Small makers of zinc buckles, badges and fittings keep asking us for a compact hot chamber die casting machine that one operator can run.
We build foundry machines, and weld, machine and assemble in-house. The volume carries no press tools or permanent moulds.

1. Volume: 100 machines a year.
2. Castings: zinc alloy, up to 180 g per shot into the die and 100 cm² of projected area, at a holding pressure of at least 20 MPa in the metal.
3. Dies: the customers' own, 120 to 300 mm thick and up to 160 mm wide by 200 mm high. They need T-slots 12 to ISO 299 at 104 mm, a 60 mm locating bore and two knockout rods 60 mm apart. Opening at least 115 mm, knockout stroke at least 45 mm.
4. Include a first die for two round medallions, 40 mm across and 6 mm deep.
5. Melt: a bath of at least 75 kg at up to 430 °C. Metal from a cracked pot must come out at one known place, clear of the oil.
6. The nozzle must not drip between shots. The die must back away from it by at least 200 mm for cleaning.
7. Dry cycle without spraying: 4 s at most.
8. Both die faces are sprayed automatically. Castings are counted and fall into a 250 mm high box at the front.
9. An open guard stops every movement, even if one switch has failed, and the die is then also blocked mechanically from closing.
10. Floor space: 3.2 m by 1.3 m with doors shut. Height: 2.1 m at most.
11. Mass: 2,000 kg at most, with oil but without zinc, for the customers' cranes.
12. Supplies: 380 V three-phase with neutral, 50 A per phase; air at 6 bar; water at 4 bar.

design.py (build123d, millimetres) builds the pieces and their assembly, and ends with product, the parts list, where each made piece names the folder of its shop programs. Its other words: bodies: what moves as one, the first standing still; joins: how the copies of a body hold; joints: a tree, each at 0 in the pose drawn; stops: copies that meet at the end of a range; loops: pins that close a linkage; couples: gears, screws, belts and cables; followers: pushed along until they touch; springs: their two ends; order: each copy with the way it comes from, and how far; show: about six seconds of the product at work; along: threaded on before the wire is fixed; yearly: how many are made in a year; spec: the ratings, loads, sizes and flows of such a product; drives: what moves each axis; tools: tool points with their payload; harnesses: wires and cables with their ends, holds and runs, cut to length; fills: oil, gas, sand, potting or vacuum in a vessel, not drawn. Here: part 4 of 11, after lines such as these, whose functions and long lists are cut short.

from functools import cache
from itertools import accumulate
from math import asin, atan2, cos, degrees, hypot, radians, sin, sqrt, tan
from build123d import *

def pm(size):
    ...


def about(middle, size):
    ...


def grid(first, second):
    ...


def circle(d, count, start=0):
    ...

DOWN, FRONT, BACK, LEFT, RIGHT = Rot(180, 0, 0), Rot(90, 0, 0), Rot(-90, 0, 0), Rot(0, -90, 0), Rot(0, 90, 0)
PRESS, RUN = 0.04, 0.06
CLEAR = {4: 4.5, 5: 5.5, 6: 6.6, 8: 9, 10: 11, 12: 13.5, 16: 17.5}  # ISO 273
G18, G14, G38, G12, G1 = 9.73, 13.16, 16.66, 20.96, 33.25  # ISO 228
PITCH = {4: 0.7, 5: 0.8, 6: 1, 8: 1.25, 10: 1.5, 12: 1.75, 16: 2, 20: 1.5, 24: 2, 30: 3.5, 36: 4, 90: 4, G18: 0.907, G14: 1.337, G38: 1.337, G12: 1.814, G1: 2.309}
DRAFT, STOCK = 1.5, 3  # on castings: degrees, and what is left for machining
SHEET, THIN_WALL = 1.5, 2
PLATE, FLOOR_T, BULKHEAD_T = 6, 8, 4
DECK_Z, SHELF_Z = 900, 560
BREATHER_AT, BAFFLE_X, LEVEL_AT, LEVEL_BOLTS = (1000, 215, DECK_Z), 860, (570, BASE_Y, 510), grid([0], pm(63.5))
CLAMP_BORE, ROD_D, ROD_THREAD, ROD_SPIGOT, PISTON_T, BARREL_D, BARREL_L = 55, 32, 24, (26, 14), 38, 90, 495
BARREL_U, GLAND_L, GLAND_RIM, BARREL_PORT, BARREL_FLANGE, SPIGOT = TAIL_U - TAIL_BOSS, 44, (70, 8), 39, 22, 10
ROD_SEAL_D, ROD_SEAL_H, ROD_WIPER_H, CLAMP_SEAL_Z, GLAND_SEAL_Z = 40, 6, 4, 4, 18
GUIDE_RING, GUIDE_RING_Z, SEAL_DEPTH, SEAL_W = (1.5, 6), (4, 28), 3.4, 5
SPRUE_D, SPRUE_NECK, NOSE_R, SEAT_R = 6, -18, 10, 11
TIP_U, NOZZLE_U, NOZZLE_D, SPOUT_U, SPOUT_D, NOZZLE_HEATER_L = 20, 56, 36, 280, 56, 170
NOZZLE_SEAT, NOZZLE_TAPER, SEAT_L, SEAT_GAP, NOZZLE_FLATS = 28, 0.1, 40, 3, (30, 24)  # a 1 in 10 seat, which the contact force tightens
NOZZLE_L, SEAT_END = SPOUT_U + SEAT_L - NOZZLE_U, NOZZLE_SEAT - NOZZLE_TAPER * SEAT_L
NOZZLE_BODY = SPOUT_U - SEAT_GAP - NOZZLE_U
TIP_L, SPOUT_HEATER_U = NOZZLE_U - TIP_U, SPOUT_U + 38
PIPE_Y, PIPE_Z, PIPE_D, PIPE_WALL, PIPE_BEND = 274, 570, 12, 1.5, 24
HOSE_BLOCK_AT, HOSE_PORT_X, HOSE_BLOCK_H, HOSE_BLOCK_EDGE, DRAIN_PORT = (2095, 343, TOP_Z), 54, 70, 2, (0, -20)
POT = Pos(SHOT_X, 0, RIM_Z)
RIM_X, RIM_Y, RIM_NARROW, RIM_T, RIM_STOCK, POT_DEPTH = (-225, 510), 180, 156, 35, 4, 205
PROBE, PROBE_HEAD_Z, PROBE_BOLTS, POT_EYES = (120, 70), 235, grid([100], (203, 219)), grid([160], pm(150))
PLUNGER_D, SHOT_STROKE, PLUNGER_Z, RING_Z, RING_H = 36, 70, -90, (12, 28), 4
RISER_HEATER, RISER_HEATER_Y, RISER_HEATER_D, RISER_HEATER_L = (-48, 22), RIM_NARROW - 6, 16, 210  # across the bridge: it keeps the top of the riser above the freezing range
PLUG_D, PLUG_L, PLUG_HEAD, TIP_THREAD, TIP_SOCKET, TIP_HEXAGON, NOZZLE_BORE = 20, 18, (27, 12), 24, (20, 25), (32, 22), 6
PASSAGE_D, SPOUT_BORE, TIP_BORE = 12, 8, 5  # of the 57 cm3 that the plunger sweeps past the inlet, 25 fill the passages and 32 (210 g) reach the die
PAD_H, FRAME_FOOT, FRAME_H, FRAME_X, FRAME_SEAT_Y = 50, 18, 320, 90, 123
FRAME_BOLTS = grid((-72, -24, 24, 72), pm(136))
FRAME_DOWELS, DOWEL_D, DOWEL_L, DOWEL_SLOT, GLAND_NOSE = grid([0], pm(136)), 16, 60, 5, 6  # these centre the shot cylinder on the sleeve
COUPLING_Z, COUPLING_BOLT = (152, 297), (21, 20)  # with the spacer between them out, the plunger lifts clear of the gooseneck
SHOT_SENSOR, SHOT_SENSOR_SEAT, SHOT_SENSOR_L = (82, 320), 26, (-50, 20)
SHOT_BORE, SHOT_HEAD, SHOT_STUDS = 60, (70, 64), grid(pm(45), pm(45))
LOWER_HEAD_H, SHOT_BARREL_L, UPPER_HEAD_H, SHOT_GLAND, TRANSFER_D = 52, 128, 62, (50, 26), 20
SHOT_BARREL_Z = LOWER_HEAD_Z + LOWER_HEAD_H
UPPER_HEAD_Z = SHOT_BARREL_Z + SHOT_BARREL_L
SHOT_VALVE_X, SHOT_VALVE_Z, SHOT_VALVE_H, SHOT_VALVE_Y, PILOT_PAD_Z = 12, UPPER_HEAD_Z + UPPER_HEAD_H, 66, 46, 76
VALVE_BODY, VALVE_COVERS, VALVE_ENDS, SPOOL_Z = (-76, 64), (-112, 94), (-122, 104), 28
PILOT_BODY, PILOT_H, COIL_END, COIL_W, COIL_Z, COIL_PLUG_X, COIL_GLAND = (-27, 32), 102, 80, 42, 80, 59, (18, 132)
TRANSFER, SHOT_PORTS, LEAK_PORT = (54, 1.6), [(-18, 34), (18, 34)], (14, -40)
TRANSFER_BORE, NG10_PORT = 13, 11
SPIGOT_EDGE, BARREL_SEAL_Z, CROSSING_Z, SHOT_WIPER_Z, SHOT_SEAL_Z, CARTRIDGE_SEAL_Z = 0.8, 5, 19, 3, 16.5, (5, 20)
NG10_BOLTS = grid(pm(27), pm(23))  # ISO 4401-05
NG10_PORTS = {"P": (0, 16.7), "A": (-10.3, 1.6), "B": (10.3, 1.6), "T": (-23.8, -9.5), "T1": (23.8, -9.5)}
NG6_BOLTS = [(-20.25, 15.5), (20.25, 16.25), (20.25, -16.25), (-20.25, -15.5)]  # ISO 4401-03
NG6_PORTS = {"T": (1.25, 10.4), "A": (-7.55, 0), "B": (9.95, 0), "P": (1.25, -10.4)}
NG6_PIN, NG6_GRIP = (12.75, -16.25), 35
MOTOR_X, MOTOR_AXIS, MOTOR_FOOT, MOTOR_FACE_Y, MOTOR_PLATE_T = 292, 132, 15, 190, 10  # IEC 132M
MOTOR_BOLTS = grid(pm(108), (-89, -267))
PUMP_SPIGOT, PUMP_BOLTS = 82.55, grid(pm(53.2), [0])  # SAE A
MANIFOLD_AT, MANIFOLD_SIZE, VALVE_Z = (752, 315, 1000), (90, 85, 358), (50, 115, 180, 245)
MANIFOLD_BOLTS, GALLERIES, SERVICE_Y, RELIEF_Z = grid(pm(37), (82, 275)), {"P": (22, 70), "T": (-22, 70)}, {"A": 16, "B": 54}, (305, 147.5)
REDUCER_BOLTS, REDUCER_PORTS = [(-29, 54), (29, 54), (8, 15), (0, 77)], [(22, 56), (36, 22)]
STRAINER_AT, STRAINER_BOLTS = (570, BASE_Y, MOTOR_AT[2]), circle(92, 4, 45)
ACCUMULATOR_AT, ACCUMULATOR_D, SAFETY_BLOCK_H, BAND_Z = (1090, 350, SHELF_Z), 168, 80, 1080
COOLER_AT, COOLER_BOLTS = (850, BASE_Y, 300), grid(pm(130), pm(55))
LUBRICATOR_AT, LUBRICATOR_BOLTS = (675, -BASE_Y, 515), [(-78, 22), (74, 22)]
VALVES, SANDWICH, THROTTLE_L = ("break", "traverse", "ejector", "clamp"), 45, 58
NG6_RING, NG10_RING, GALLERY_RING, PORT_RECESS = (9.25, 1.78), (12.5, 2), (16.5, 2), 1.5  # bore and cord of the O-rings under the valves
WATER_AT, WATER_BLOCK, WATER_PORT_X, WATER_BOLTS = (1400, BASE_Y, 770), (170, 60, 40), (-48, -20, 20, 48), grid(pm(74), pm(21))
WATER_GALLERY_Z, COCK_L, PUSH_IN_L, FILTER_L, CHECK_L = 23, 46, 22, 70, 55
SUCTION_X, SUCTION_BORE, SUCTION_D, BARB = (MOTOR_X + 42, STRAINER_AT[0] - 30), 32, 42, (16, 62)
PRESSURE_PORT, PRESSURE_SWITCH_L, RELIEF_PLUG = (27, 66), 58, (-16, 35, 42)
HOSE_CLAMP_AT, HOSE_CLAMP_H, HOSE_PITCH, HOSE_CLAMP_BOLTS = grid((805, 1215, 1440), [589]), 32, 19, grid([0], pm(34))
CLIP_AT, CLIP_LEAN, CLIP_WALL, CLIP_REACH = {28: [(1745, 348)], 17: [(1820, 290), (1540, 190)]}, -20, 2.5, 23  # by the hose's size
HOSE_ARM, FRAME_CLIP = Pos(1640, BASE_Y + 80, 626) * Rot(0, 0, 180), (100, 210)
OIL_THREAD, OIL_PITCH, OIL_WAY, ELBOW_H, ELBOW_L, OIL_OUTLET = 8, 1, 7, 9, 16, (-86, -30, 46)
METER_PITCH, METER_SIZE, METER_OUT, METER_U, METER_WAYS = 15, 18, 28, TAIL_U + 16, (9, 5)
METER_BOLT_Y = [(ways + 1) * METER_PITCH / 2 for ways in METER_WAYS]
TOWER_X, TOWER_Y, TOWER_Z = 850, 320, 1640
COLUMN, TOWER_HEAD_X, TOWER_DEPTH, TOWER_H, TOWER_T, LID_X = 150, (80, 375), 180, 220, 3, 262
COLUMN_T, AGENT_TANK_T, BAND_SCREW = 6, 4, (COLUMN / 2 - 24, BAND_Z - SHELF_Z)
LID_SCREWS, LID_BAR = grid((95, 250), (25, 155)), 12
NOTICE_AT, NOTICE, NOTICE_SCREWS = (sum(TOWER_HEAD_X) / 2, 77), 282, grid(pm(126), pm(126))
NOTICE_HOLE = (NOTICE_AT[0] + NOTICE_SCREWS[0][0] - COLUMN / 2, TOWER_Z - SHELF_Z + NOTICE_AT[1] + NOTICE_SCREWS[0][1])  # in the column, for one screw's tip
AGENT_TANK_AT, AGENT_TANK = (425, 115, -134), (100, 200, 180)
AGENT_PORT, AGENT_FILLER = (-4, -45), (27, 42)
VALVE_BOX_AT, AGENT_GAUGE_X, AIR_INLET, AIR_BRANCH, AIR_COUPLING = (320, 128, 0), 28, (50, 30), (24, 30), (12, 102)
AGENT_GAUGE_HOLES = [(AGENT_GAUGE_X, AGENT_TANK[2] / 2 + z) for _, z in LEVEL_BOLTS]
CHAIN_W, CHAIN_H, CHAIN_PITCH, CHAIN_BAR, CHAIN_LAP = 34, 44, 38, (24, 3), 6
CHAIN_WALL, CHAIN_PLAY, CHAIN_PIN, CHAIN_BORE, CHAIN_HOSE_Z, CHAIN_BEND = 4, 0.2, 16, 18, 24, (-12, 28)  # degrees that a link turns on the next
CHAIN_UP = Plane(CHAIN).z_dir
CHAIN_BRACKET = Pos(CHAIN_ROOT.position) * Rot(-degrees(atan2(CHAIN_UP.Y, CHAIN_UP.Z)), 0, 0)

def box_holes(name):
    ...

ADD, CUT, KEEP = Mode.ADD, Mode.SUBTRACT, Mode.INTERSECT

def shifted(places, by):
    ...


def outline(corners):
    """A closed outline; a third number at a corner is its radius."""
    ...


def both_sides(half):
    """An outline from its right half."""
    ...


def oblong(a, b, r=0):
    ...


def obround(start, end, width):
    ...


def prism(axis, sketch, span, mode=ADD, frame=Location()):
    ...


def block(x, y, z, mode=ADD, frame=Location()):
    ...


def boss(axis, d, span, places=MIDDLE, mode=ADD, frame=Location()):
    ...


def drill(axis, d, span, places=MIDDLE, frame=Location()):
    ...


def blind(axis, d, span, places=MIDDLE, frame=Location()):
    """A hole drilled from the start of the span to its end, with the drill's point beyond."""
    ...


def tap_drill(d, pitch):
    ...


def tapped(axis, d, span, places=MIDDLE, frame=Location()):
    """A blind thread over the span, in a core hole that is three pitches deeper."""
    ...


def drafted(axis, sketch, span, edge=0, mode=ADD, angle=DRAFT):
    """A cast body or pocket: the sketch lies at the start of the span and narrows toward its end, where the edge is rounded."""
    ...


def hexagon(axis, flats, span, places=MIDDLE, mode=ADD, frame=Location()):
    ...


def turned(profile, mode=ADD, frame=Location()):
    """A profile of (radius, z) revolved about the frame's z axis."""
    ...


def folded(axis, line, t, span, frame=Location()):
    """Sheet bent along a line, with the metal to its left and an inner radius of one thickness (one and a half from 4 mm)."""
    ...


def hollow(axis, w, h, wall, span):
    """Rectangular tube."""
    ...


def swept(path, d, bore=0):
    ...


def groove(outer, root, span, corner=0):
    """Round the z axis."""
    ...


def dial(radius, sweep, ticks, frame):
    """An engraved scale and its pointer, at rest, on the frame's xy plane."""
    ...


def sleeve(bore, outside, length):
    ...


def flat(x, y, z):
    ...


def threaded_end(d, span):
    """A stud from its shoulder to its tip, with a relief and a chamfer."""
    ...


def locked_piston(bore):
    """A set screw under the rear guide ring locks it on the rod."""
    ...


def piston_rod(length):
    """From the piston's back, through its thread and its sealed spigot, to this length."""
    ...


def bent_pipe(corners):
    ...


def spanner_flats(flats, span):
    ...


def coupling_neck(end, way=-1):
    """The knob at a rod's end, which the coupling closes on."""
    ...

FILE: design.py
@cache
def make_plunger_ring():
    with BuildPart() as part:
        add(sleeve(32.8, PLUNGER_D, RING_H))
        block((0, PLUNGER_D), pm(0.15), (0, RING_H), CUT)
    return part.part


def coupling_ring():
    with BuildPart() as part:
        turned([(10.25, -29), (30, -29), (30, 29), (10.25, 29), (10.25, 14.05), (16.25, 14.05), (16.25, -14.05), (10.25, -14.05)])
    return part.part


@cache
def make_coupling_half():
    x, z = COUPLING_BOLT
    with BuildPart() as part:
        add(coupling_ring())
        block(pm(31), (-31, 0), pm(30), CUT)
        drill("y", 6, (0, 30), grid([-x], pm(z)))
        drill("y", CLEAR[6], (0, 30), grid([x], pm(z)))
        drill("y", 11, (10, 30), grid([x], pm(z)))
    return part.part


def nozzle_blank(stock=0):
    """Without its flats, and with this much to grind off its taper."""
    root, end = (NOZZLE_SEAT + NOZZLE_TAPER + PRESS / 2) / 2, (SEAT_END + PRESS / 2) / 2
    with BuildPart() as part:
        turned([(0, 0), (NOZZLE_D / 2 - 1, 0), (NOZZLE_D / 2, 1), (NOZZLE_D / 2, NOZZLE_BODY), (root + 2, NOZZLE_BODY), (root + stock, NOZZLE_BODY + 2), (end + stock, NOZZLE_L), (0, NOZZLE_L)])
        drill("z", TIP_THREAD, (0, TIP_SOCKET[0]))
        drill("z", TIP_THREAD - PITCH[TIP_THREAD], TIP_SOCKET)
        drill("z", NOZZLE_BORE, (0, NOZZLE_L))
    return part.part


def make_nozzle():  # a spanner on its flats holds it against the tip, or twists it out of its seat
    flats, width = NOZZLE_FLATS
    with BuildPart() as part:
        add(nozzle_blank())
        for side in pm(1):
            block(pm(NOZZLE_D), (side * flats / 2, side * NOZZLE_D), about(NOZZLE_BODY - width / 2 - 6, width), CUT)
    return part.part


def tip_blank():
    """Its spigot seals on the floor of the nozzle's socket, before the shoulder meets."""
    shoulder, end = TIP_L - 0.5, TIP_L + TIP_SOCKET[1]
    with BuildPart() as part:
        turned([(0, shoulder), (19, shoulder), (19, TIP_HEXAGON[1] + 2), (15, TIP_HEXAGON[1]), (15, 20), (NOSE_R, NOSE_R), (0, NOSE_R)])
        with Locations((0, 0, NOSE_R)):
            Sphere(NOSE_R)
        threaded_end(TIP_THREAD, (shoulder, TIP_L + TIP_SOCKET[0] - 3))
        boss("z", 20, (shoulder, end))
        blind("z", NOZZLE_BORE, (end, 14))
        drill("z", TIP_BORE, (0, end))
    return part.part


def make_nozzle_tip():
    with BuildPart() as part:
        add(tip_blank())
        spanner_flats(TIP_HEXAGON[0], (TIP_HEXAGON[1], TIP_L))
    return part.part


def make_nozzle_heater():
    return sleeve(NOZZLE_D, 52, NOZZLE_HEATER_L)


def make_spout_heater():
    return sleeve(SPOUT_D, SPOUT_D + 10, 100)


@cache
def make_riser_heater():
    with BuildPart() as part:
        boss("z", RISER_HEATER_D - RUN, (-RISER_HEATER_L, 20))
        boss("z", PLUG_D, (-12, 0))
        hexagon("z", 24, (0, 10))
    return part.part


def shot_frame_casting():
    top, sole, foot = FRAME_H - 15, -2 * STOCK, FRAME_FOOT + 5
    half = [(61, top - 27, 14), (94, 147, 130), (94, sole), (153, sole), (153, foot), (115, foot, 5), (115, 150, 150), (77, top + 1, 8)]
    with BuildPart() as pad:
        for side in pm(1):
            drafted("x", oblong(pm(66), (top - 10, FRAME_H + 5), 4), (0, side * 76), 2, angle=1)
    with BuildPart() as part:
        for side in pm(1):
            drafted("x", both_sides(half), (0, side * FRAME_X), angle=1)
        add(pad.part)
        fillet(part.edges(Select.NEW), 3)
    return part.part


def make_shot_frame():
    with BuildPart() as part:
        add(shot_frame_casting())
        block(pm(FRAME_X), pm(RIM_Y), (0, FRAME_H), KEEP)
        for side in pm(1):  # seats of the screws
            block(pm(FRAME_X), (side * FRAME_SEAT_Y, side * RIM_Y), (FRAME_FOOT, 2 * FRAME_FOOT), CUT)
        drill("z", ROD_D + 4, (FRAME_H / 2, FRAME_H))
        tapped("z", 12, (FRAME_H, FRAME_H - 25), SHOT_STUDS)
        drill("z", CLEAR[12], (0, FRAME_FOOT), FRAME_BOLTS)
        drill("z", DOWEL_D, (0, FRAME_FOOT), FRAME_DOWELS[:1])  # one dowel locates it; the other, in a slot, keeps it from turning
        prism("z", obround(*shifted(grid([0], pm(DOWEL_SLOT / 2)), FRAME_DOWELS[1]), DOWEL_D), (0, FRAME_FOOT), CUT)
        drill("z", SHOT_GLAND[0], (FRAME_H - GLAND_NOSE, FRAME_H))
        for d, y in ((12, 0), (SHOT_SENSOR_SEAT, SHOT_SENSOR[0])):
            drill("y", d, (y, RIM_Y), [(0, SHOT_SENSOR[1] - PAD_H)])
        tapped("x", 5, (FRAME_X, FRAME_X - 10), shifted(PROBE_BOLTS, (0, -PAD_H)))
        tapped("x", 6, (-FRAME_X, 11 - FRAME_X), shifted([FRAME_CLIP], (0, -PAD_H)))
    return part.part

def make_shot_sensor():  # sees the upper coupling while the plunger is back above the inlet
    with BuildPart() as part:
        boss("z", 12, SHOT_SENSOR_L)
        hexagon("z", 17, (0, 4))
    return part.part


def head_blank(height):
    with BuildPart(mode=Mode.PRIVATE) as part:
        prism("z", oblong(pm(SHOT_HEAD[0]), pm(SHOT_HEAD[1]), 3), (0, height))
    return part.part


def shot_head(height):
    """A cylinder head from the barrel's end at z = 0, with its spigot, seal groove and the seat of the transfer tube."""
    out, r = 1 if height > 0 else -1, (SHOT_BORE - RUN) / 2
    turned([(0, 0), (r, 0), (r, out * (SPIGOT_EDGE - SPIGOT)), (r - SPIGOT_EDGE, -out * SPIGOT), (0, -out * SPIGOT)])
    groove(SHOT_BORE, SHOT_BORE - 2 * SEAL_DEPTH, about(-out * BARREL_SEAL_Z, SEAL_W))
    add(head_blank(height))
    drill("z", CLEAR[12], (0, height), SHOT_STUDS)
    drill("z", TRANSFER_D, (0, out * (SPIGOT + 0.5)), [TRANSFER])
    blind("z", TRANSFER_BORE, (0, out * 26), [TRANSFER])
    blind("x", tap_drill(G14, PITCH[G14]), (SHOT_HEAD[0], 20), [(TRANSFER[1], out * CROSSING_Z)])
    drill("x", G14, (SHOT_HEAD[0], SHOT_HEAD[0] - 8), [(TRANSFER[1], out * CROSSING_Z)])


def make_lower_head():
    with BuildPart() as part:
        shot_head(-LOWER_HEAD_H)
        drill("z", ROD_D + 12, (-LOWER_HEAD_H, SPIGOT))
        turned([(0, 0), (SHOT_GLAND[0] / 2 + SPIGOT_EDGE, 0), (SHOT_GLAND[0] / 2, SPIGOT_EDGE), (SHOT_GLAND[0] / 2, SHOT_GLAND[1]), (0, SHOT_GLAND[1])], CUT, Pos(0, 0, -LOWER_HEAD_H))
        tapped("y", G14, (SHOT_HEAD[1], SHOT_HEAD[1] - 13), [LEAK_PORT])
        drill("y", 6, (0, SHOT_HEAD[1]), [LEAK_PORT])
    return part.part


def make_shot_gland():  # what passes the rod seal is drained off above the wiper
    (d, length), leak = SHOT_GLAND, LOWER_HEAD_H + LEAK_PORT[1]
    r = (d - RUN) / 2
    with BuildPart() as part:
        turned([(ROD_D / 2, -GLAND_NOSE), (r - 0.5, -GLAND_NOSE), (r, 1 - GLAND_NOSE), (r, length - 1.5), (r - 0.5, length), (ROD_D / 2 + 0.5, length), (ROD_D / 2, length - 1)])
        drill("z", ROD_SEAL_D, (SHOT_WIPER_Z, SHOT_WIPER_Z + ROD_WIPER_H + 0.5))
        drill("z", ROD_SEAL_D, (SHOT_SEAL_Z, SHOT_SEAL_Z + ROD_SEAL_H + 0.5))
        drill("z", ROD_D + 3, about(leak, 4))
        groove(d, d - 3, about(leak, 4))
        for z in CARTRIDGE_SEAL_Z:
            groove(d, d - 3.2, about(z, 2.7))
        drill("y", 3, pm(d), [(0, leak)])
    return part.part


def make_upper_head():
    port = {name: (x + SHOT_VALVE_X, y) for name, (x, y) in NG10_PORTS.items()}
    with BuildPart() as part:
        shot_head(UPPER_HEAD_H)
        drill("z", 28, (UPPER_HEAD_H - 17, UPPER_HEAD_H), SHOT_STUDS)
        tapped("z", 6, (UPPER_HEAD_H, UPPER_HEAD_H - 12), shifted(NG10_BOLTS, (SHOT_VALVE_X, 0)))
        drill("z", NG10_PORT, (-SPIGOT, UPPER_HEAD_H), [port["A"]])
        for name, floor in (("B", 12), ("P", 28), ("T", 28)):
            blind("z", NG10_PORT, (UPPER_HEAD_H, floor), [port[name]])
        for name, at in zip("TP", SHOT_PORTS):
            blind("y", FITTING_BORE + 1, (SHOT_HEAD[1], port[name][1] - 2), [at])
        tapped("y", G12, (SHOT_HEAD[1], SHOT_HEAD[1] - 17), SHOT_PORTS)
    return part.part


def make_shot_barrel():
    r, end = SHOT_BORE / 2, SHOT_BARREL_L
    with BuildPart() as part:
        turned([(r + 0.9, 0), (37.5, 0), (37.5, end), (r + 0.9, end), (r, end - 2.5), (r, 2.5)])
    return part.part


def make_transfer_tube():
    r, length = (TRANSFER_D - RUN) / 2, SHOT_BARREL_L + 2 * SPIGOT
    with BuildPart() as part:
        turned([(TRANSFER_BORE / 2, 0), (r - 0.5, 0), (r, 1.5), (r, length - 1.5), (r - 0.5, length), (TRANSFER_BORE / 2, length)])
        for z in (SPIGOT / 2, length - SPIGOT / 2):
            groove(TRANSFER_D, TRANSFER_D - 3.2, about(z, 2.7))
    return part.part


def make_shot_piston():
    return locked_piston(SHOT_BORE)


def make_shot_rod():
    length = UPPER_HEAD_Z - SPIGOT - COUPLING_Z[1]
    with BuildPart() as part:
        piston_rod(length)
        coupling_neck(length)
    return part.part


@cache
def make_port_plug(thread=G14):
    with BuildPart() as part:
        boss("z", thread, (-6, 0))
        boss("z", round(thread) + 5, (0, 3))
        hexagon("z", 5 if thread == G18 else 6, (-2, 3), mode=CUT)
    return part.part


def sealed_ports(places, ring, depth=12, port=0):
    """The ports in a valve's underside, each with the recess of its O-ring."""
    bore, cord = ring
    drill("z", bore + 2 * cord, (0, PORT_RECESS), places)
    drill("z", port or round(bore - 2.5), (0, depth), places)


def make_shot_valve():
    top, side = SHOT_VALVE_H, SHOT_VALVE_Y
    with BuildPart() as foot:
        drafted("z", oblong((-64, 52), pm(side + 12), 10), (0, 38), 6, angle=3)
    with BuildPart() as pad:
        drafted("z", oblong((-38, 42), pm(side - 7), 9), (top - 12, PILOT_PAD_Z), 2.5, angle=3)
    with BuildPart() as part:
        prism("x", both_sides([(side, 0), (side, top, 20)]), VALVE_BODY)
        fillet(part.edges().filter_by(Plane.YZ).filter_by_position(Axis.Z, 1, top), 2)
        add([foot.part, pad.part])
        for face, end, taper in zip(VALVE_BODY, VALVE_COVERS, (9, 4)):  # the spring covers
            drafted("x", oblong(pm(side - 2.5), (1, top - 2.5), 18), (face, end), 8, angle=taper)
        for end, way in zip(VALVE_ENDS, (LEFT, RIGHT)):  # the bosses of the stroke adjusters
            adjuster = Pos(end, 0, SPOOL_Z) * way
            turned([(0, -12), (20, -12), (16, 0, 3), (0, 0)], frame=adjuster)
            drill("z", 12, (-16, 0), frame=adjuster)
        for end, way, (across_y, across_z) in zip(VALVE_COVERS, (1, -1), ((50, 24), (56, 32))):  # the covers' sunk screws
            screws = grid(pm(across_y / 2), about(top / 2, across_z))
            drill("x", 13, (end, end + 8 * way), screws)
            boss("x", 10, (end + 2 * way, end + 8 * way), screws)
            hexagon("x", 5, (end, end + 6 * way), screws, CUT)
        for way in pm(1):  # ribs from the foot up each flank, and a pad for the rating plate
            for x in (-44, 6):
                drafted("z", oblong(about(x, 16), (way * (side - 14), way * (side + 8)), 6), (26, 52), 3, angle=6)
            drafted("y", oblong((-32, 12), (10, 29), 3), (way * side, way * (side + 13)), 1)
        drill("z", CLEAR[6], (0, 40), NG10_BOLTS)
        drill("z", 11, (40, PILOT_PAD_Z), NG10_BOLTS)
        drill("z", 5, (PILOT_PAD_Z - 12, PILOT_PAD_Z), NG6_BOLTS)
        drill("z", 4, (PILOT_PAD_Z - 12, PILOT_PAD_Z), NG6_PORTS.values())
        sealed_ports(NG10_PORTS.values(), NG10_RING, port=NG10_PORT)
    return part.part


@cache
def make_speed_knob():
    with BuildPart() as part:
        turned([(0, -14), (6, -14), (6, 0), (11, 0), (11, 12, 4), (16, 20, 4), (16, 32), (20, 33), (20, 44, 2), (0, 44)])
        drill("z", 2, (32, 42), circle(40.8, 24))
    return part.part


def solenoid(span, height):
    """A coil on the valve's spool, with its plug."""
    boss("x", 44, span, [(0, height)])
    prism("z", oblong(about(sum(span) / 2, 30), pm(15), 3), (height + 15, height + 58))


def make_pilot_valve():
    (gland_x, gland_z), plug = COIL_GLAND, about(COIL_PLUG_X, 30)
    with BuildPart() as part:
        prism("x", both_sides([(36, 0), (36, 54, 90), (19, PILOT_H, 12)]), PILOT_BODY)
        fillet(part.edges().group_by(Axis.X)[-1].filter_by_position(Axis.Z, 1, PILOT_H), 3)
        prism("y", outline([(PILOT_BODY[0], 0), (COIL_END, 0), (COIL_END, PILOT_H + 1), (PILOT_BODY[0] + 16, PILOT_H + 1), (PILOT_BODY[0], 54, 120)]), pm(40), KEEP)
        drafted("x", oblong(pm(COIL_W / 2), about(COIL_Z, COIL_W), 13), (PILOT_BODY[1] - 4, COIL_END), 3, angle=0.5)
        turned([(0, 0), (14, 0), (13, 8, 2), (5, 8), (5, 5), (0, 5)], frame=Pos(COIL_END, 0, COIL_Z) * RIGHT)  # the coil's nut, round the hand pin
        prism("z", oblong(about(COIL_PLUG_X, 26), pm(13), 2), (COIL_Z, gland_z))
        drafted("z", oblong(plug, pm(15), 4), (gland_z - 18, gland_z + 13), 2.5)  # plug to EN 175301-803 A, with its screw and gland
        turned([(0, 0), (4, 0), (4, 3, 1.5), (0, 3)], frame=Pos(COIL_PLUG_X, 0, gland_z + 13))
        turned([(0, 0), (6, 0), (8, 4), (8, 30), (0, 30)], frame=Pos(gland_x, 0, gland_z) * RIGHT)
        hexagon("x", 19, (gland_x + 6, gland_x + 16), [(0, gland_z)])
        drill("z", CLEAR[5], (0, NG6_GRIP), NG6_BOLTS)
        drill("z", 9.2, (NG6_GRIP, PILOT_H), NG6_BOLTS)
        sealed_ports(NG6_PORTS.values(), NG6_RING)
    return part.part


def make_hose_block():
    bolts, ports = grid(pm(27), [18]), grid(pm(HOSE_PORT_X), [0])
    with BuildPart() as part:
        block(pm(80), pm(32.5), (0, HOSE_BLOCK_H))
        chamfer(part.edges().group_by(Axis.Z)[-1], HOSE_BLOCK_EDGE)
        for span, small in (((0, 17), G38), ((HOSE_BLOCK_H, HOSE_BLOCK_H - 17), G14)):
            tapped("z", G12, span, ports)
            tapped("z", small, span, [DRAIN_PORT])
        drill("z", FITTING_BORE, (0, HOSE_BLOCK_H), ports)
        drill("z", 8, (0, HOSE_BLOCK_H), [DRAIN_PORT])
        drill("z", CLEAR[8], (0, HOSE_BLOCK_H), bolts)
        drill("z", 15, (HOSE_BLOCK_H - 10, HOSE_BLOCK_H), bolts)
    return part.part


HOSE_D, HOSE_BORE, FITTING_BORE, FERRULE, HOSE_END_L = 28, 19, 14, 50, 70
ELBOW_SWIVEL = -60  # the elbows lean away from the hose block, so that neither hose bends tighter than R180
ELBOW_BEND = Pos(0, 0, 30) * Rot(18, 0, 0)
ELBOW_FERRULE = ELBOW_BEND * Pos(0, 0, 45)


def hose_fitting(ferrule):
    boss("z", G12, (-14, 0))
    hexagon("z", 27, (0, 10))
    boss("z", HOSE_D + 4, (-4, FERRULE), frame=ferrule)
    drill("z", HOSE_D, (0, FERRULE), frame=ferrule)
    boss("z", HOSE_BORE, (0, FERRULE), frame=ferrule)  # the nipple inside the hose
    drill("z", FITTING_BORE, (-4, FERRULE), frame=ferrule)


@cache
def make_hose_end():
    with BuildPart() as part:
        boss("z", 20, (0, HOSE_END_L))
        hexagon("z", 27, (20, 42))
        hose_fitting(Pos(0, 0, HOSE_END_L))
        drill("z", FITTING_BORE, (-14, HOSE_END_L))
    return part.part


@cache
def make_hose_elbow():
    with BuildPart() as part:
        with BuildLine() as path:
            FilletPolyline((0, 0, 0), ELBOW_BEND.position, ELBOW_FERRULE.position, radius=30)
        swept(path.wire(), 19, FITTING_BORE)
        hose_fitting(ELBOW_FERRULE)
        drill("z", FITTING_BORE, (-14, 10))
    return part.part


HOSE_ELBOWS = [POT * Pos(x, SHOT_HEAD[1], UPPER_HEAD_Z + z) * BACK * Rot(0, 0, ELBOW_SWIVEL) for x, z in SHOT_PORTS]
HOSE_ENDS = [Pos(*HOSE_BLOCK_AT) * Pos(x, 0, HOSE_BLOCK_H) for x in pm(HOSE_PORT_X)]


def shot_hose(k, rise, belly, reach):
    """From its end on the hose block, up and over into the elbow on the shot cylinder."""
    top = Plane(HOSE_ENDS[k].inverse() * HOSE_ELBOWS[k] * ELBOW_FERRULE)
    start, end = Vector(0, 0, HOSE_END_L + FERRULE + 5), top.origin + top.z_dir * (FERRULE + 2)
    with BuildPart() as part:
        with BuildLine() as path:
            Line((0, 0, HOSE_END_L), start)
            Bezier(start, start + (0, 0, rise), belly, end + top.z_dir * reach, end)
            Line(end, top.origin)
        swept(path.wire(), HOSE_D, HOSE_BORE)
    return part.part


def make_return_hose():
    return shot_hose(0, 175, (5, 220, 370), 220)


def make_pressure_hose():
    return shot_hose(1, 205, (-5, 260, 305), 250)


DRAIN_AT = Pos(*HOSE_BLOCK_AT) * Pos(*DRAIN_PORT, HOSE_BLOCK_H)
LEAK_AT = POT * Pos(LEAK_PORT[0], SHOT_HEAD[1], SHOT_BARREL_Z + LEAK_PORT[1]) * BACK


def drain_pipe_corners():
    """Takes what passes the shot rod's seal away from the melt."""
    x, y, z = LEAK_AT.position - DRAIN_AT.position
    return [(-20, 0, 31), (x + 18, 0, 31), (x + 18, 0, 180), (x, y + 75, 180), (x, y + 75, z), (x, y + 18, z)]


def make_drain_pipe():
    return bent_pipe(drain_pipe_corners())


def make_pipe_union():
    with BuildPart() as part:
        boss("z", G14, (-11, 0))
        hexagon("z", 19, (0, 8))
        boss("z", 16, (8, 14))
        hexagon("z", 20, (14, 30))
        drill("z", 7, (-11, 18))
        drill("z", PIPE_D, (18, 30))
    return part.part


# ---------------------------------------------------------------- Power pack
def make_motor_case():
    with BuildPart() as part:
        turned([(0, 0), (85, 0), (112, 22), (112, 330), (125, 330), (125, 450, 28), (0, 450)], frame=FRONT)
        for k in range(-8, 9):
            block(pm(2), (-328, -30), (108, 126), frame=Rot(0, 14 * k, 0))
        for side in pm(1):
            block((side * 60, side * 130), (-290, -66), (-MOTOR_AXIS, MOTOR_FOOT - MOTOR_AXIS))
            block((side * 60, side * 80), (-290, -66), (-MOTOR_AXIS, -70))
        prism("z", oblong(pm(55), (-190, -80), 8), (100, 178))
        for r in (24, 44, 64, 84):  # fan grille
            turned([(r - 6, 444), (r + 6, 444), (r + 6, 450), (r - 6, 450)], CUT, FRONT)
        for k in range(4):
            block(pm(3), (-450, -443), pm(92), frame=Rot(0, 45 * k, 0))
        drill("z", 12, (-MOTOR_AXIS, MOTOR_FOOT - MOTOR_AXIS), MOTOR_BOLTS)
        drill("y", PUMP_SPIGOT + 0.05, (-8, 0))
        drill("y", 45.1, (-300, 0))
        drill("y", 10, (-26, 0), PUMP_BOLTS)
    return part.part


def make_motor_shaft():  # hollow, keyed
    with BuildPart() as part:
        boss("y", 45, (-300, -9))
        drill("y", 15.9, (-36, -9))
        block(pm(2), (-36, -9), (0, 9.8), CUT)
    return part.part


def make_pump_body():
    with BuildPart() as part:
        boss("y", PUMP_SPIGOT, (-6.4, 0))
        prism("y", obround(*PUMP_BOLTS, 28), (0, 12))
        prism("y", oblong(pm(42), pm(52), 16), (0, 135))
        drill("y", CLEAR[10], (0, 12), PUMP_BOLTS)
        drill("y", 15.95, (-7, 90))
        drill("x", G1, (22, 42), [(105, 0)])
        drill("z", G12, (36, 52), [(0, 105)])
        drill("y", 56, about(60, 22.1))
    return part.part


def make_pump_shaft():
    with BuildPart() as part:
        boss("y", 15.88, (-32, 90))
        boss("y", 50, about(60, 22))
        block(pm(2), (-32, -12), (0, 9.7))
    return part.part


def make_manifold_bracket():
    with BuildPart() as part:
        block((-MANIFOLD_SIZE[0] / 2 - 7, TOWER_X - MANIFOLD_AT[0]), (0, 8), (0, 325))
        drill("y", CLEAR[8], (0, 8), MANIFOLD_BOLTS)
    return part.part


def manifold_slants():
    """The drillings from each valve's P and T ports to the galleries: mouth and way."""
    return [(Vector(NG6_PORTS[name][0], 0, z + NG6_PORTS[name][1]), Vector(x - NG6_PORTS[name][0], y)) for z in VALVE_Z for name, (x, y) in GALLERIES.items()]


def make_manifold():
    (w, d, h), relief = MANIFOLD_SIZE, grid([GALLERIES["P"][1]], RELIEF_Z)
    with BuildPart() as part:
        block(pm(w / 2), (0, d), (0, h))
        tapped("z", G12, (0, 15), GALLERIES.values())
        drill("z", 13, (0, h), GALLERIES.values())
        drill("x", 12, (-w / 2, GALLERIES["P"][0]), relief)
        blind("x", tap_drill(20, PITCH[20]), (-w / 2, GALLERIES["T"][0] + 4), relief)
        drill("x", 20, (-w / 2, 16.5 - w / 2), relief)
        for mouth, way in manifold_slants():
            drill("z", 6.5, (-3, way.length), frame=Plane(mouth, z_dir=way).location)
        for name, y in SERVICE_Y.items():
            blind("y", 7, (0, y + 4), grid([NG6_PORTS[name][0]], VALVE_Z))
            tapped("x", G38, (-w / 2, 12.5 - w / 2), grid([y], VALVE_Z))
            drill("x", 6.5, (-w / 2, NG6_PORTS[name][0]), grid([y], VALVE_Z))
        tapped("y", 5, (0, 12), [bolt for z in VALVE_Z for bolt in shifted(NG6_BOLTS, (0, z))])
        blind("y", 4, (0, 5), [(NG6_PIN[0], z + NG6_PIN[1]) for z in VALVE_Z])
        tapped("y", 8, (d, d - 20), MANIFOLD_BOLTS)
        tapped("z", 6, (h, h - 12), REDUCER_BOLTS)
    return part.part


@cache
def make_direction_valve():
    with BuildPart() as part:
        prism("z", oblong(pm(34), pm(23), 3), (0, 50))
        for side in pm(1):
            solenoid((side * 34, side * 96), 25)
        drill("z", CLEAR[5], (0, NG6_GRIP), NG6_BOLTS)
        drill("z", 9.5, (NG6_GRIP, 50), NG6_BOLTS)
        sealed_ports(NG6_PORTS.values(), NG6_RING)
    return part.part


def make_pilot_check():  # in the push line only: it holds the clamp on its slope, and leaves the pull side free for the sprue break
    with BuildPart() as part:
        prism("z", oblong(pm(45), pm(23), 2), (0, SANDWICH))
        hexagon("x", 24, pm(56), [(0, SANDWICH / 2)])
        drill("z", CLEAR[5], (0, SANDWICH), NG6_BOLTS)
        sealed_ports(NG6_PORTS.values(), NG6_RING, SANDWICH)
    return part.part


@cache
def make_throttle_check():  # its sleeve meters the oil that leaves a cylinder, and a nut locks the sleeve
    with BuildPart() as part:
        boss("z", G38, (-10, 0))
        hexagon("z", 22, (0, THROTTLE_L))
        boss("z", 28, (14, THROTTLE_L - 14))
        drill("z", 8, (-10, THROTTLE_L))
        drill("z", G38, (THROTTLE_L - 12, THROTTLE_L))
    return part.part


def make_reducing_valve():
    with BuildPart() as part:
        prism("z", oblong(pm(36), (6, 88), 4), (0, 70))
        boss("x", 28, (0, 60), [(36, 28)])
        drill("x", G38, (-36, -24), REDUCER_PORTS)
        drill("z", G14, (57, 70), [(-6, 36)])
        drill("z", CLEAR[6], (0, 70), REDUCER_BOLTS)
        drill("z", 11, (40, 70), REDUCER_BOLTS)
        sealed_ports(GALLERIES.values(), GALLERY_RING)
    return part.part


def make_relief_valve():  # a cartridge between the galleries, switched by its coil
    x, y, z = RELIEF_PLUG
    with BuildPart() as part:
        turned([(0, -42), (5.95, -42), (5.95, -14), (10, -14), (10, 0), (8, 0), (8, 22), (18, 22, 2), (18, 62, 2), (11, 62), (11, 74, 2), (0, 74)])
        hexagon("z", 27, (0, 20))
        prism("y", oblong((x, 14), about(z, 28), 3), (0, y + 12))
    return part.part


def make_check_valve():
    with BuildPart() as part:
        boss("z", G12, (-14, 0))
        hexagon("z", 27, (0, CHECK_L))
        drill("z", 13, (-14, CHECK_L))
        drill("z", G12, (CHECK_L - 15, CHECK_L))
    return part.part


def make_suction_strainer():  # its knob shuts a foot valve in the tank before the cover or the pump comes off
    with BuildPart() as part:
        turned([(0, -190), (32, -190), (32, 0), (55, 0), (55, 10), (0, 10)])
        prism("z", oblong(pm(30), pm(30), 14), (10, 62))
        turned([(0, 62), (28, 62), (28, 70, 2), (6, 70), (6, 80), (20, 80), (20, 92, 3), (0, 92)])
        drill("z", 40, (-186, 56))
        drill("x", G1, (-30, 0), [(0, 35)])
        drill("z", CLEAR[8], (0, 10), STRAINER_BOLTS)
    return part.part


SMALL, LARGE, WIDE, BENT = "Small hose tail", "Large hose tail", "Hose end", "Hose bend"
TAILS = {SMALL: (G38, 22, 17, 6, 55), LARGE: (G12, 27, 22, 8, 68), WIDE: (G12, 27, HOSE_D, FITTING_BORE, HOSE_END_L + FERRULE)}  # ISO 12151: thread, across flats, hose, bore, length
BEND_OUT = 24
DN10, DN13, DN19 = (tail[2] for tail in TAILS.values())


@cache
def make_hose_tail(size):
    """An adaptor in the port, and on it the hose's swivel nut and ferrule."""
    thread, flats, hose, bore, length = TAILS[size]
    with BuildPart() as part:
        boss("z", thread, (-10, length))
        for span in ((0, 8), (11, 24)):
            hexagon("z", flats, span)
        boss("z", hose + 4, (27, length))
        drill("z", bore, (-10, length))
    return part.part


@cache
def make_hose_bend():  # a banjo: only its hollow bolt turns
    _, flats, hose, bore, length = TAILS[SMALL]
    with BuildPart() as part:
        boss("z", G38, (-10, BEND_OUT))
        hexagon("z", flats, (0, 8))
        prism("z", oblong(pm(11), pm(11), 4), about(BEND_OUT, 24))
        boss("x", hose + 4, (0, length), [(0, BEND_OUT)])
        drill("z", 10, (-10, BEND_OUT + 4))
        hexagon("z", 8, (BEND_OUT + 7, BEND_OUT + 12), mode=CUT)
        drill("x", bore, (0, length), [(0, BEND_OUT)])
    return part.part


@cache
def make_suction_hose_tail():
    r, (collar, end) = SUCTION_BORE / 2, BARB
    with BuildPart() as part:
        turned([(0, -10), (G1 / 2, -10), (G1 / 2, 0), (r, 0), *[corner for z in range(end - 36, end, 9) for corner in ((r, z), (r - 1, z + 9))], (0, end)])
        hexagon("z", 41, (0, collar))
        drill("z", 25, (-10, end))
    return part.part


def make_suction_hose():
    return sleeve(SUCTION_BORE, SUCTION_D, SUCTION_X[1] - SUCTION_X[0] - 2 * BARB[0])


@cache
def make_suction_clip():
    with BuildPart() as part:
        boss("z", SUCTION_D + 1.6, pm(6))
        prism("x", oblong((SUCTION_D / 2 - 2, SUCTION_D / 2 + 11), pm(7), 3), pm(11))
        hexagon("x", 7, (11, 18), [(SUCTION_D / 2 + 6, 0)])
        drill("z", SUCTION_D - 0.4, pm(7))
    return part.part


@cache
def make_hose_clamp():  # both halves and their cover plate
    with BuildPart() as part:
        prism("z", oblong(pm(12), pm(41), 4), (0, HOSE_CLAMP_H))
        drill("x", DN10, pm(12), grid((-HOSE_PITCH, 0, HOSE_PITCH), [HOSE_CLAMP_H / 2]))
        block(pm(12), pm(HOSE_PITCH), about(HOSE_CLAMP_H / 2, 1), CUT)
        drill("z", CLEAR[6], (0, HOSE_CLAMP_H), HOSE_CLAMP_BOLTS)
    return part.part


@cache
def make_hose_clip(d):  # DIN 3016
    bore = [(-CLIP_REACH, d / 2 + CLIP_WALL)]
    with BuildPart() as part:
        prism("z", both_sides([(7.5, -CLIP_REACH), (7.5, 8, 4)]), (0, THIN_WALL))
        boss("x", d + 2 * CLIP_WALL, pm(7.5), bore)
        drill("x", d, pm(7.5), bore)
        drill("z", CLEAR[6], (0, THIN_WALL))
    return part.part


def make_gauge_cock():
    with BuildPart() as part:
        boss("z", G14, (-11, 0))
        hexagon("z", 19, (0, 58))
        boss("x", 9, (-26, 0), [(0, 32)])
        boss("x", 28, (-36, -24), [(0, 32)])
        drill("z", G14, (45, 58))
    return part.part


def make_pressure_gauge():
    with BuildPart() as part:
        turned([(0, -15), (32, -15, 4), (32, 9), (35, 9), (35, 16, 2), (30, 16), (30, 14), (0, 14)], frame=Pos(0, 0, 46) * FRONT)
        dial(28, 270, 17, Pos(0, -14, 46) * FRONT)
        block(pm(7), pm(7), (0, 18))
        boss("z", G14, (-11, 0))
    return part.part


def make_safety_block():
    with BuildPart() as part:
        block(pm(52), pm(42), (0, SAFETY_BLOCK_H))
        boss("y", 30, (42, 85), [(0, 40)])
        drill("z", G1, (SAFETY_BLOCK_H - 20, SAFETY_BLOCK_H))
        drill("z", 8, (0, 22), grid(pm(40), [0]))
        drill("y", G38, (30, 42), grid(pm(34), [40]))
        drill("x", G12, (38, 52), [(0, 40)])
        drill("x", G14, (40, 52), [PRESSURE_PORT])
    return part.part


def make_pressure_switch():  # tells that the accumulator is charged
    with BuildPart() as part:
        turned([(0, -11), (G14 / 2, -11), (G14 / 2, 0), (11, 0), (11, 46, 2), (6, 46), (6, PRESSURE_SWITCH_L), (0, PRESSURE_SWITCH_L)])
        hexagon("z", 24, (0, 22))
    return part.part


def make_accumulator():
    r = ACCUMULATOR_D / 2
    with BuildPart() as part:
        turned([(0, -18), (G1 / 2, -18), (G1 / 2, 0), (26, 0), (26, 40), (r, 75, 70), (r, 690, 90), (34, 770), (15, 770), (15, 790), (0, 790)])
    return part.part


def make_gas_cap():
    with BuildPart() as part:
        turned([(15, 0), (38, 0), (38, 26, 4), (22, 26), (22, 34, 3), (0, 34), (0, 22), (15, 22)])
    return part.part


BAND_BOLT = (TOWER_X + COLUMN / 2 + BAND_SCREW[0] - ACCUMULATOR_AT[0], TOWER_Y - ACCUMULATOR_AT[1])


def make_accumulator_band():
    with BuildPart() as part:
        boss("z", ACCUMULATOR_D + 6, pm(15))
        block((BAND_BOLT[0] - 12, -70), (BAND_BOLT[1] - 4, BAND_BOLT[1]), pm(15))
        drill("z", ACCUMULATOR_D, pm(15))
        drill("y", CLEAR[6], (BAND_BOLT[1] - 4, BAND_BOLT[1]), [(BAND_BOLT[0], 0)])
    return part.part


def make_oil_cooler():
    with BuildPart() as part:
        boss("x", 90, pm(190), [(60, 0)])
        for side in pm(1):
            boss("x", 110, (side * 190, side * 220), [(60, 0)])
            block(about(side * COOLER_BOLTS[-1][0], 30), (0, 6), pm(68))
            block(about(side * COOLER_BOLTS[-1][0], 30), (0, 30), pm(25))
        boss("y", 36, (60, 120), grid(pm(160), [0]))
        drill("y", G12, (105, 120), grid(pm(160), [0]))
        drill("x", G12, (205, 220), grid([60], pm(24)))  # water
        drill("y", CLEAR[8], (0, 6), COOLER_BOLTS)
    return part.part


def make_return_filter():
    with BuildPart() as part:
        boss("z", G12, (-12, 0))
        prism("z", oblong(pm(22), pm(22), 6), (0, FILTER_L))
        turned([(0, 0), (20, 0), (20, 26), (38, 26), (38, 125, 10), (0, 125)], frame=Pos(0, 0, FILTER_L / 2) * FRONT)
        drill("z", 13, (-12, FILTER_L))
        drill("z", G12, (FILTER_L - 15, FILTER_L))
    return part.part


def make_water_block():  # supply on the left, return on the right
    length, width, height = WATER_BLOCK
    with BuildPart() as part:
        block(pm(length / 2), pm(width / 2), (0, height))
        for side in pm(1):
            blind("x", tap_drill(G12, PITCH[G12]), (side * length / 2, side * 12), [(0, WATER_GALLERY_Z)])
            drill("x", G12, (side * length / 2, side * (length / 2 - 15)), [(0, WATER_GALLERY_Z)])
        drill("z", tap_drill(G14, PITCH[G14]), (0, WATER_GALLERY_Z), grid(WATER_PORT_X, [0]))
        drill("z", G14, (0, 11), grid(WATER_PORT_X, [0]))
        drill("z", CLEAR[6], (0, height), WATER_BOLTS)
    return part.part


def make_water_cock():
    with BuildPart() as part:
        boss("z", G12, (-12, 0))
        hexagon("z", 25, (0, COCK_L))
        boss("x", 12, (0, 24), [(0, COCK_L / 2)])
        prism("x", obround((0, 2), (0, COCK_L - 2), 12), (22, 30))
        drill("z", 13, (-12, COCK_L))
        drill("z", G12, (COCK_L - 15, COCK_L))
    return part.part


@cache
def make_water_nipple():  # for the shop's hose
    with BuildPart() as part:
        turned([(0, -12), (G12 / 2, -12), (G12 / 2, 0), (6.5, 0), *[corner for z in (16, 24, 32) for corner in ((6.5, z), (7.5, z))], (6.5, 40), (0, 40)])
        hexagon("z", 24, (0, 7))
        drill("z", 10, (-12, 40))
    return part.part


@cache
def make_push_in_elbow(thread, reach):  # for 10 mm tube
    with BuildPart() as part:
        boss("z", thread, (-7, reach))
        hexagon("z", 17, (0, 14))
        boss("z", 15, (reach - 14, reach + 9))
        boss("x", 14, (0, PUSH_IN_L), [(0, reach)])
        drill("z", 6.5, (-7, reach + 4))
        drill("x", 6, (0, PUSH_IN_L), [(0, reach)])
    return part.part


def make_breather():
    with BuildPart() as part:
        turned([(0, -9), (G1 / 2, -9), (G1 / 2, 0), (20, 0), (20, 14, 3), (0, 14)])
        drill("z", 4, (-9, 14))  # the tank breathes through a sintered disc in it
    return part.part


def make_lubricator_tank():
    with BuildPart() as part:
        prism("z", oblong(pm(80), (-108, -26), 12), (-150, 0))
        fillet(part.edges().group_by(Axis.Z)[0], 5)
    return part.part


def make_lubricator_pump():
    gauge = Pos(50, -44, 52) * FRONT
    with BuildPart() as part:
        prism("z", oblong(pm(86), (-112, 0), 8), (0, 10))
        block(pm(86), (-4, 0), (5, 34))
        prism("y", outline([(-70, 10), (28, 10), (28, 126, 10), (-70, 126, 10)]), (-108, -12))
        prism("y", outline([(-72, 10), (30, 10), (30, 128, 12), (-72, 128, 12)]), (-108, -100))  # bezel, with the timer's display and keys
        block((-58, 16), (-108, -105), (32, 92), CUT)
        block((-44, -4), (-105, -104), (64, 80), CUT)
        boss("y", 8, (-106.5, -105), grid((-45, -29, -13, 3), [46]))
        boss("z", 10, (10, 36), [(50, -34)])
        turned([(0, -20), (19, -20, 3), (19, 2), (16.5, 2), (16.5, 0), (0, 0)], frame=gauge)
        dial(15, 270, 9, gauge)
        hexagon("x", 12, (OIL_OUTLET[0], 0), [OIL_OUTLET[1:]])
        drill("x", 4, (OIL_OUTLET[0], -60), [OIL_OUTLET[1:]])
        drill("z", 20, (0, 10), [(56, -82)])
        drill("y", CLEAR[6], (-4, 0), LUBRICATOR_BOLTS)
    return part.part


def make_lubricator_cap():
    with BuildPart() as part:
        turned([(0, -9), (10, -9), (10, 0), (17, 0), (17, 20, 5), (0, 20)])
    return part.part


def meter_outlets(ways):
    return [METER_PITCH * (k - (ways - 1) / 2) for k in range(ways)]


def make_metering_bar(ways):  # outlets toward +x, the two ports of the main line toward -x
    half, bolt = METER_SIZE / 2, METER_BOLT_Y[METER_WAYS.index(ways)]
    outlets, mains = grid(meter_outlets(ways), [half]), grid(pm(METER_PITCH), [half])
    with BuildPart() as part:
        block(pm(half), pm(bolt + 7), (0, METER_SIZE))
        hexagon("x", 10, (0, METER_OUT), outlets)
        hexagon("x", 12, (-METER_OUT, 0), mains)
        drill("y", 5, pm(bolt - 8), [(0, half)])
        drill("x", 2.5, (0, METER_OUT), outlets)
        drill("x", 4, (-METER_OUT, 0), mains[: 1 if ways == max(METER_WAYS) else 2])
        drill("z", CLEAR[5], (0, METER_SIZE), grid([0], pm(bolt)))
    return part.part


@cache
def make_oil_elbow():
    with BuildPart() as part:
        boss("z", OIL_THREAD, (-7, 0))
        block(pm(5), pm(5), (0, ELBOW_H + 5))
        hexagon("x", 8, (0, ELBOW_L), [(0, ELBOW_H)])
        drill("z", 3, (-7, ELBOW_H + 2))
        drill("x", 2.5, (0, ELBOW_L), [(0, ELBOW_H)])
    return part.part


@cache
def make_grease_nipple():  # DIN 71412 A
    with BuildPart() as part:
        turned([(0, -5.5), (OIL_THREAD / 2, -5.5), (OIL_THREAD / 2, 3), (2.3, 5), (3.25, 8, 2), (2, 10), (0, 10)])
        hexagon("z", 9, (0, 3))
    return part.part


# ---------------------------------------------------------------- Tower and sprayer
COLUMN_BOX_HOLES = shifted(box_holes("tower"), (-TOWER_X - COLUMN / 2, -SHELF_Z))


def make_tower_column():
    with BuildPart() as part:
        hollow("z", COLUMN, COLUMN, COLUMN_T, (0, TOWER_Z - PLATE - SHELF_Z))
        drill("y", 6, (-COLUMN / 2, 0), [BAND_SCREW])
        drill("y", CLEAR[6], (-COLUMN / 2, 0), [NOTICE_HOLE])
        drill("y", 5, (0, COLUMN / 2), COLUMN_BOX_HOLES)
    return part.part


def make_tower_floor():
    right, back = TOWER_HEAD_X[1], TOWER_DEPTH
    with BuildPart() as part:
        prism("z", outline([(0, 0, 8), (right - TOWER_T, 0, 4), (right - TOWER_T, 46), (right, 46), (right, back), (TOWER_HEAD_X[0], back), (TOWER_HEAD_X[0], COLUMN), (0, COLUMN, 8)]), (-PLATE, 0))
        drill("z", G14, (-PLATE, 0), [AIR_INLET])
        drill("z", 40, (-PLATE, 0), [(115, 90)])
        drill("z", CLEAR[6], (-PLATE, 0), shifted(grid(pm(25), [15]), VALVE_BOX_AT[:2]))
    return part.part

def make_tower_head():
    left, right = TOWER_HEAD_X
    with BuildPart() as part:
        folded("z", [(left, TOWER_DEPTH), (left, -TOWER_T), (right, -TOWER_T), (right, 44)], TOWER_T, (-250, TOWER_H))
        block((0, left + 10), (-TOWER_T, TOWER_DEPTH), (-250, 0), CUT)
        block((0, COLUMN - 20), (-TOWER_T, TOWER_DEPTH), (-250, NOTICE_AT[1] - NOTICE / 2), CUT)
        drill("y", 4, (-TOWER_T, 0), shifted(NOTICE_SCREWS, NOTICE_AT))
        block((0, LID_X), (10, TOWER_DEPTH), (-250, 0), CUT)
        block((192, right), (-TOWER_T, 50), (-250, -175), CUT)
        prism("x", oblong((12, 60), about(TOWER_H, 52), 8), (LID_X, right), CUT)  # for the hoses
        drill("x", 22, (left, LID_X), [(AIR_INLET[1], AIR_BRANCH[1])])
    return part.part


def make_tower_back():
    return flat((TOWER_HEAD_X[0] + TOWER_T, LID_X), (-TOWER_T, 0), (0, TOWER_H))


@cache
def make_lid_bar():
    with BuildPart() as part:
        block(pm(LID_BAR / 2), (0, TOWER_DEPTH - TOWER_T), (-LID_BAR, 0))
        drill("z", 5, (-LID_BAR, 0), [(0, y) for _, y in LID_SCREWS[:2]])
    return part.part


def make_tower_lid():
    with BuildPart() as part:
        prism("z", oblong((TOWER_HEAD_X[0], LID_X), (-TOWER_T, TOWER_DEPTH), 4), (0, 2))
        drill("z", CLEAR[5], (0, 2), LID_SCREWS)
        prism("z", obround((180, 57), (205, 57), 30), (0, 2), CUT)
    return part.part


def make_notice_plate():
    with BuildPart() as part:
        prism("z", oblong(pm(NOTICE / 2), pm(NOTICE / 2), 4), (0, 1))
        drill("z", CLEAR[4], (0, 1), NOTICE_SCREWS)
    return part.part


def make_agent_tank():
    with BuildPart() as part:
        hollow("z", *AGENT_TANK[:2], AGENT_TANK_T, (0, AGENT_TANK[2]))
        drill("y", CLEAR[10], (0, AGENT_TANK[1]), AGENT_GAUGE_HOLES)
    return part.part


def tank_end():
    prism("z", oblong(pm(AGENT_TANK[0] / 2), pm(AGENT_TANK[1] / 2), 8), (0, PLATE))


def make_tank_bottom():
    with BuildPart() as part:
        tank_end()
        drill("z", G14, (0, PLATE))  # drain
    return part.part


def make_tank_top():
    with BuildPart() as part:
        tank_end()
        drill("z", G12, (0, PLATE), [AGENT_PORT])
        drill("z", G1, (0, PLATE), [AGENT_FILLER])
    return part.part


def make_level_gauge():
    with BuildPart() as part:
        hexagon("z", 22, (0, 44), LEVEL_BOLTS)
        boss("y", 12, pm(60), [(0, 32)])
        for end in pm(1):
            hexagon("y", 17, (end * 38, end * 56), [(0, 32)])
        drill("z", CLEAR[10], (0, 44), LEVEL_BOLTS)
    return part.part


def make_agent_cock():
    with BuildPart() as part:
        boss("z", G12, (-10, 55))
        for span in ((0, 6), (8, 18)):  # the stud, and the union nut that holds the tee on it
            hexagon("z", 27, span)
        hexagon("z", 24, (50, 62))
        boss("y", 18, (0, 130), [(0, 28)])
        for y in (28, 68, 118):
            hexagon("y", 25, about(y, 18), [(0, 28)])
        boss("z", 10, (28, 50), [(0, 48)])
        block(pm(6), (42, 100), (48, 52))
        boss("z", 8, (-AGENT_TANK[2], 0))  # dip tube
        drill("z", 6, (-AGENT_TANK[2], 34))
        drill("y", 5, (0, 130), [(0, 28)])
    return part.part


def make_air_inlet():
    with BuildPart() as part:
        boss("z", G14, (-8, 0))
        hexagon("z", 22, (0, 45))
        boss("z", 14, (45, 110))
        hexagon("z", 19, (60, 76))
        boss("x", 15, (0, AIR_BRANCH[0]), [(0, AIR_BRANCH[1])])
        drill("x", 7, (0, AIR_BRANCH[0]), [(0, AIR_BRANCH[1])])
        boss("x", 13, (0, -AIR_COUPLING[0]), [(0, AIR_COUPLING[1])])
        drill("x", 7, (0, -AIR_COUPLING[0]), [(0, AIR_COUPLING[1])])
        drill("z", 8, (AIR_BRANCH[1] - 5, AIR_COUPLING[1] + 5))
    return part.part


def make_spray_valve_box():
    with BuildPart() as part:
        prism("z", oblong((-46, 40), pm(46), 6), (0, 170))
        prism("z", oblong((-48, 54), pm(50), 6), (170, 216))
        drill("z", 6, (0, 22), grid(pm(25), [15]))
    return part.part


def make_chain_bracket():
    wall, tilt = TOWER_X + TOWER_HEAD_X[1] - CHAIN_BRACKET.position.X, asin(CHAIN_UP.X)
    with BuildPart() as part:
        folded("y", [(24, -24 * tan(tilt)), (wall, -wall * tan(tilt)), (wall, -45)], 5, (-45, 20))
        drill("z", 8, (-8, 1), frame=Rot(0, degrees(tilt), 0))
    return part.part


def chain_span(inset):
    return about(CHAIN_H / 2 + CHAIN_PLAY, CHAIN_H - 2 * inset)
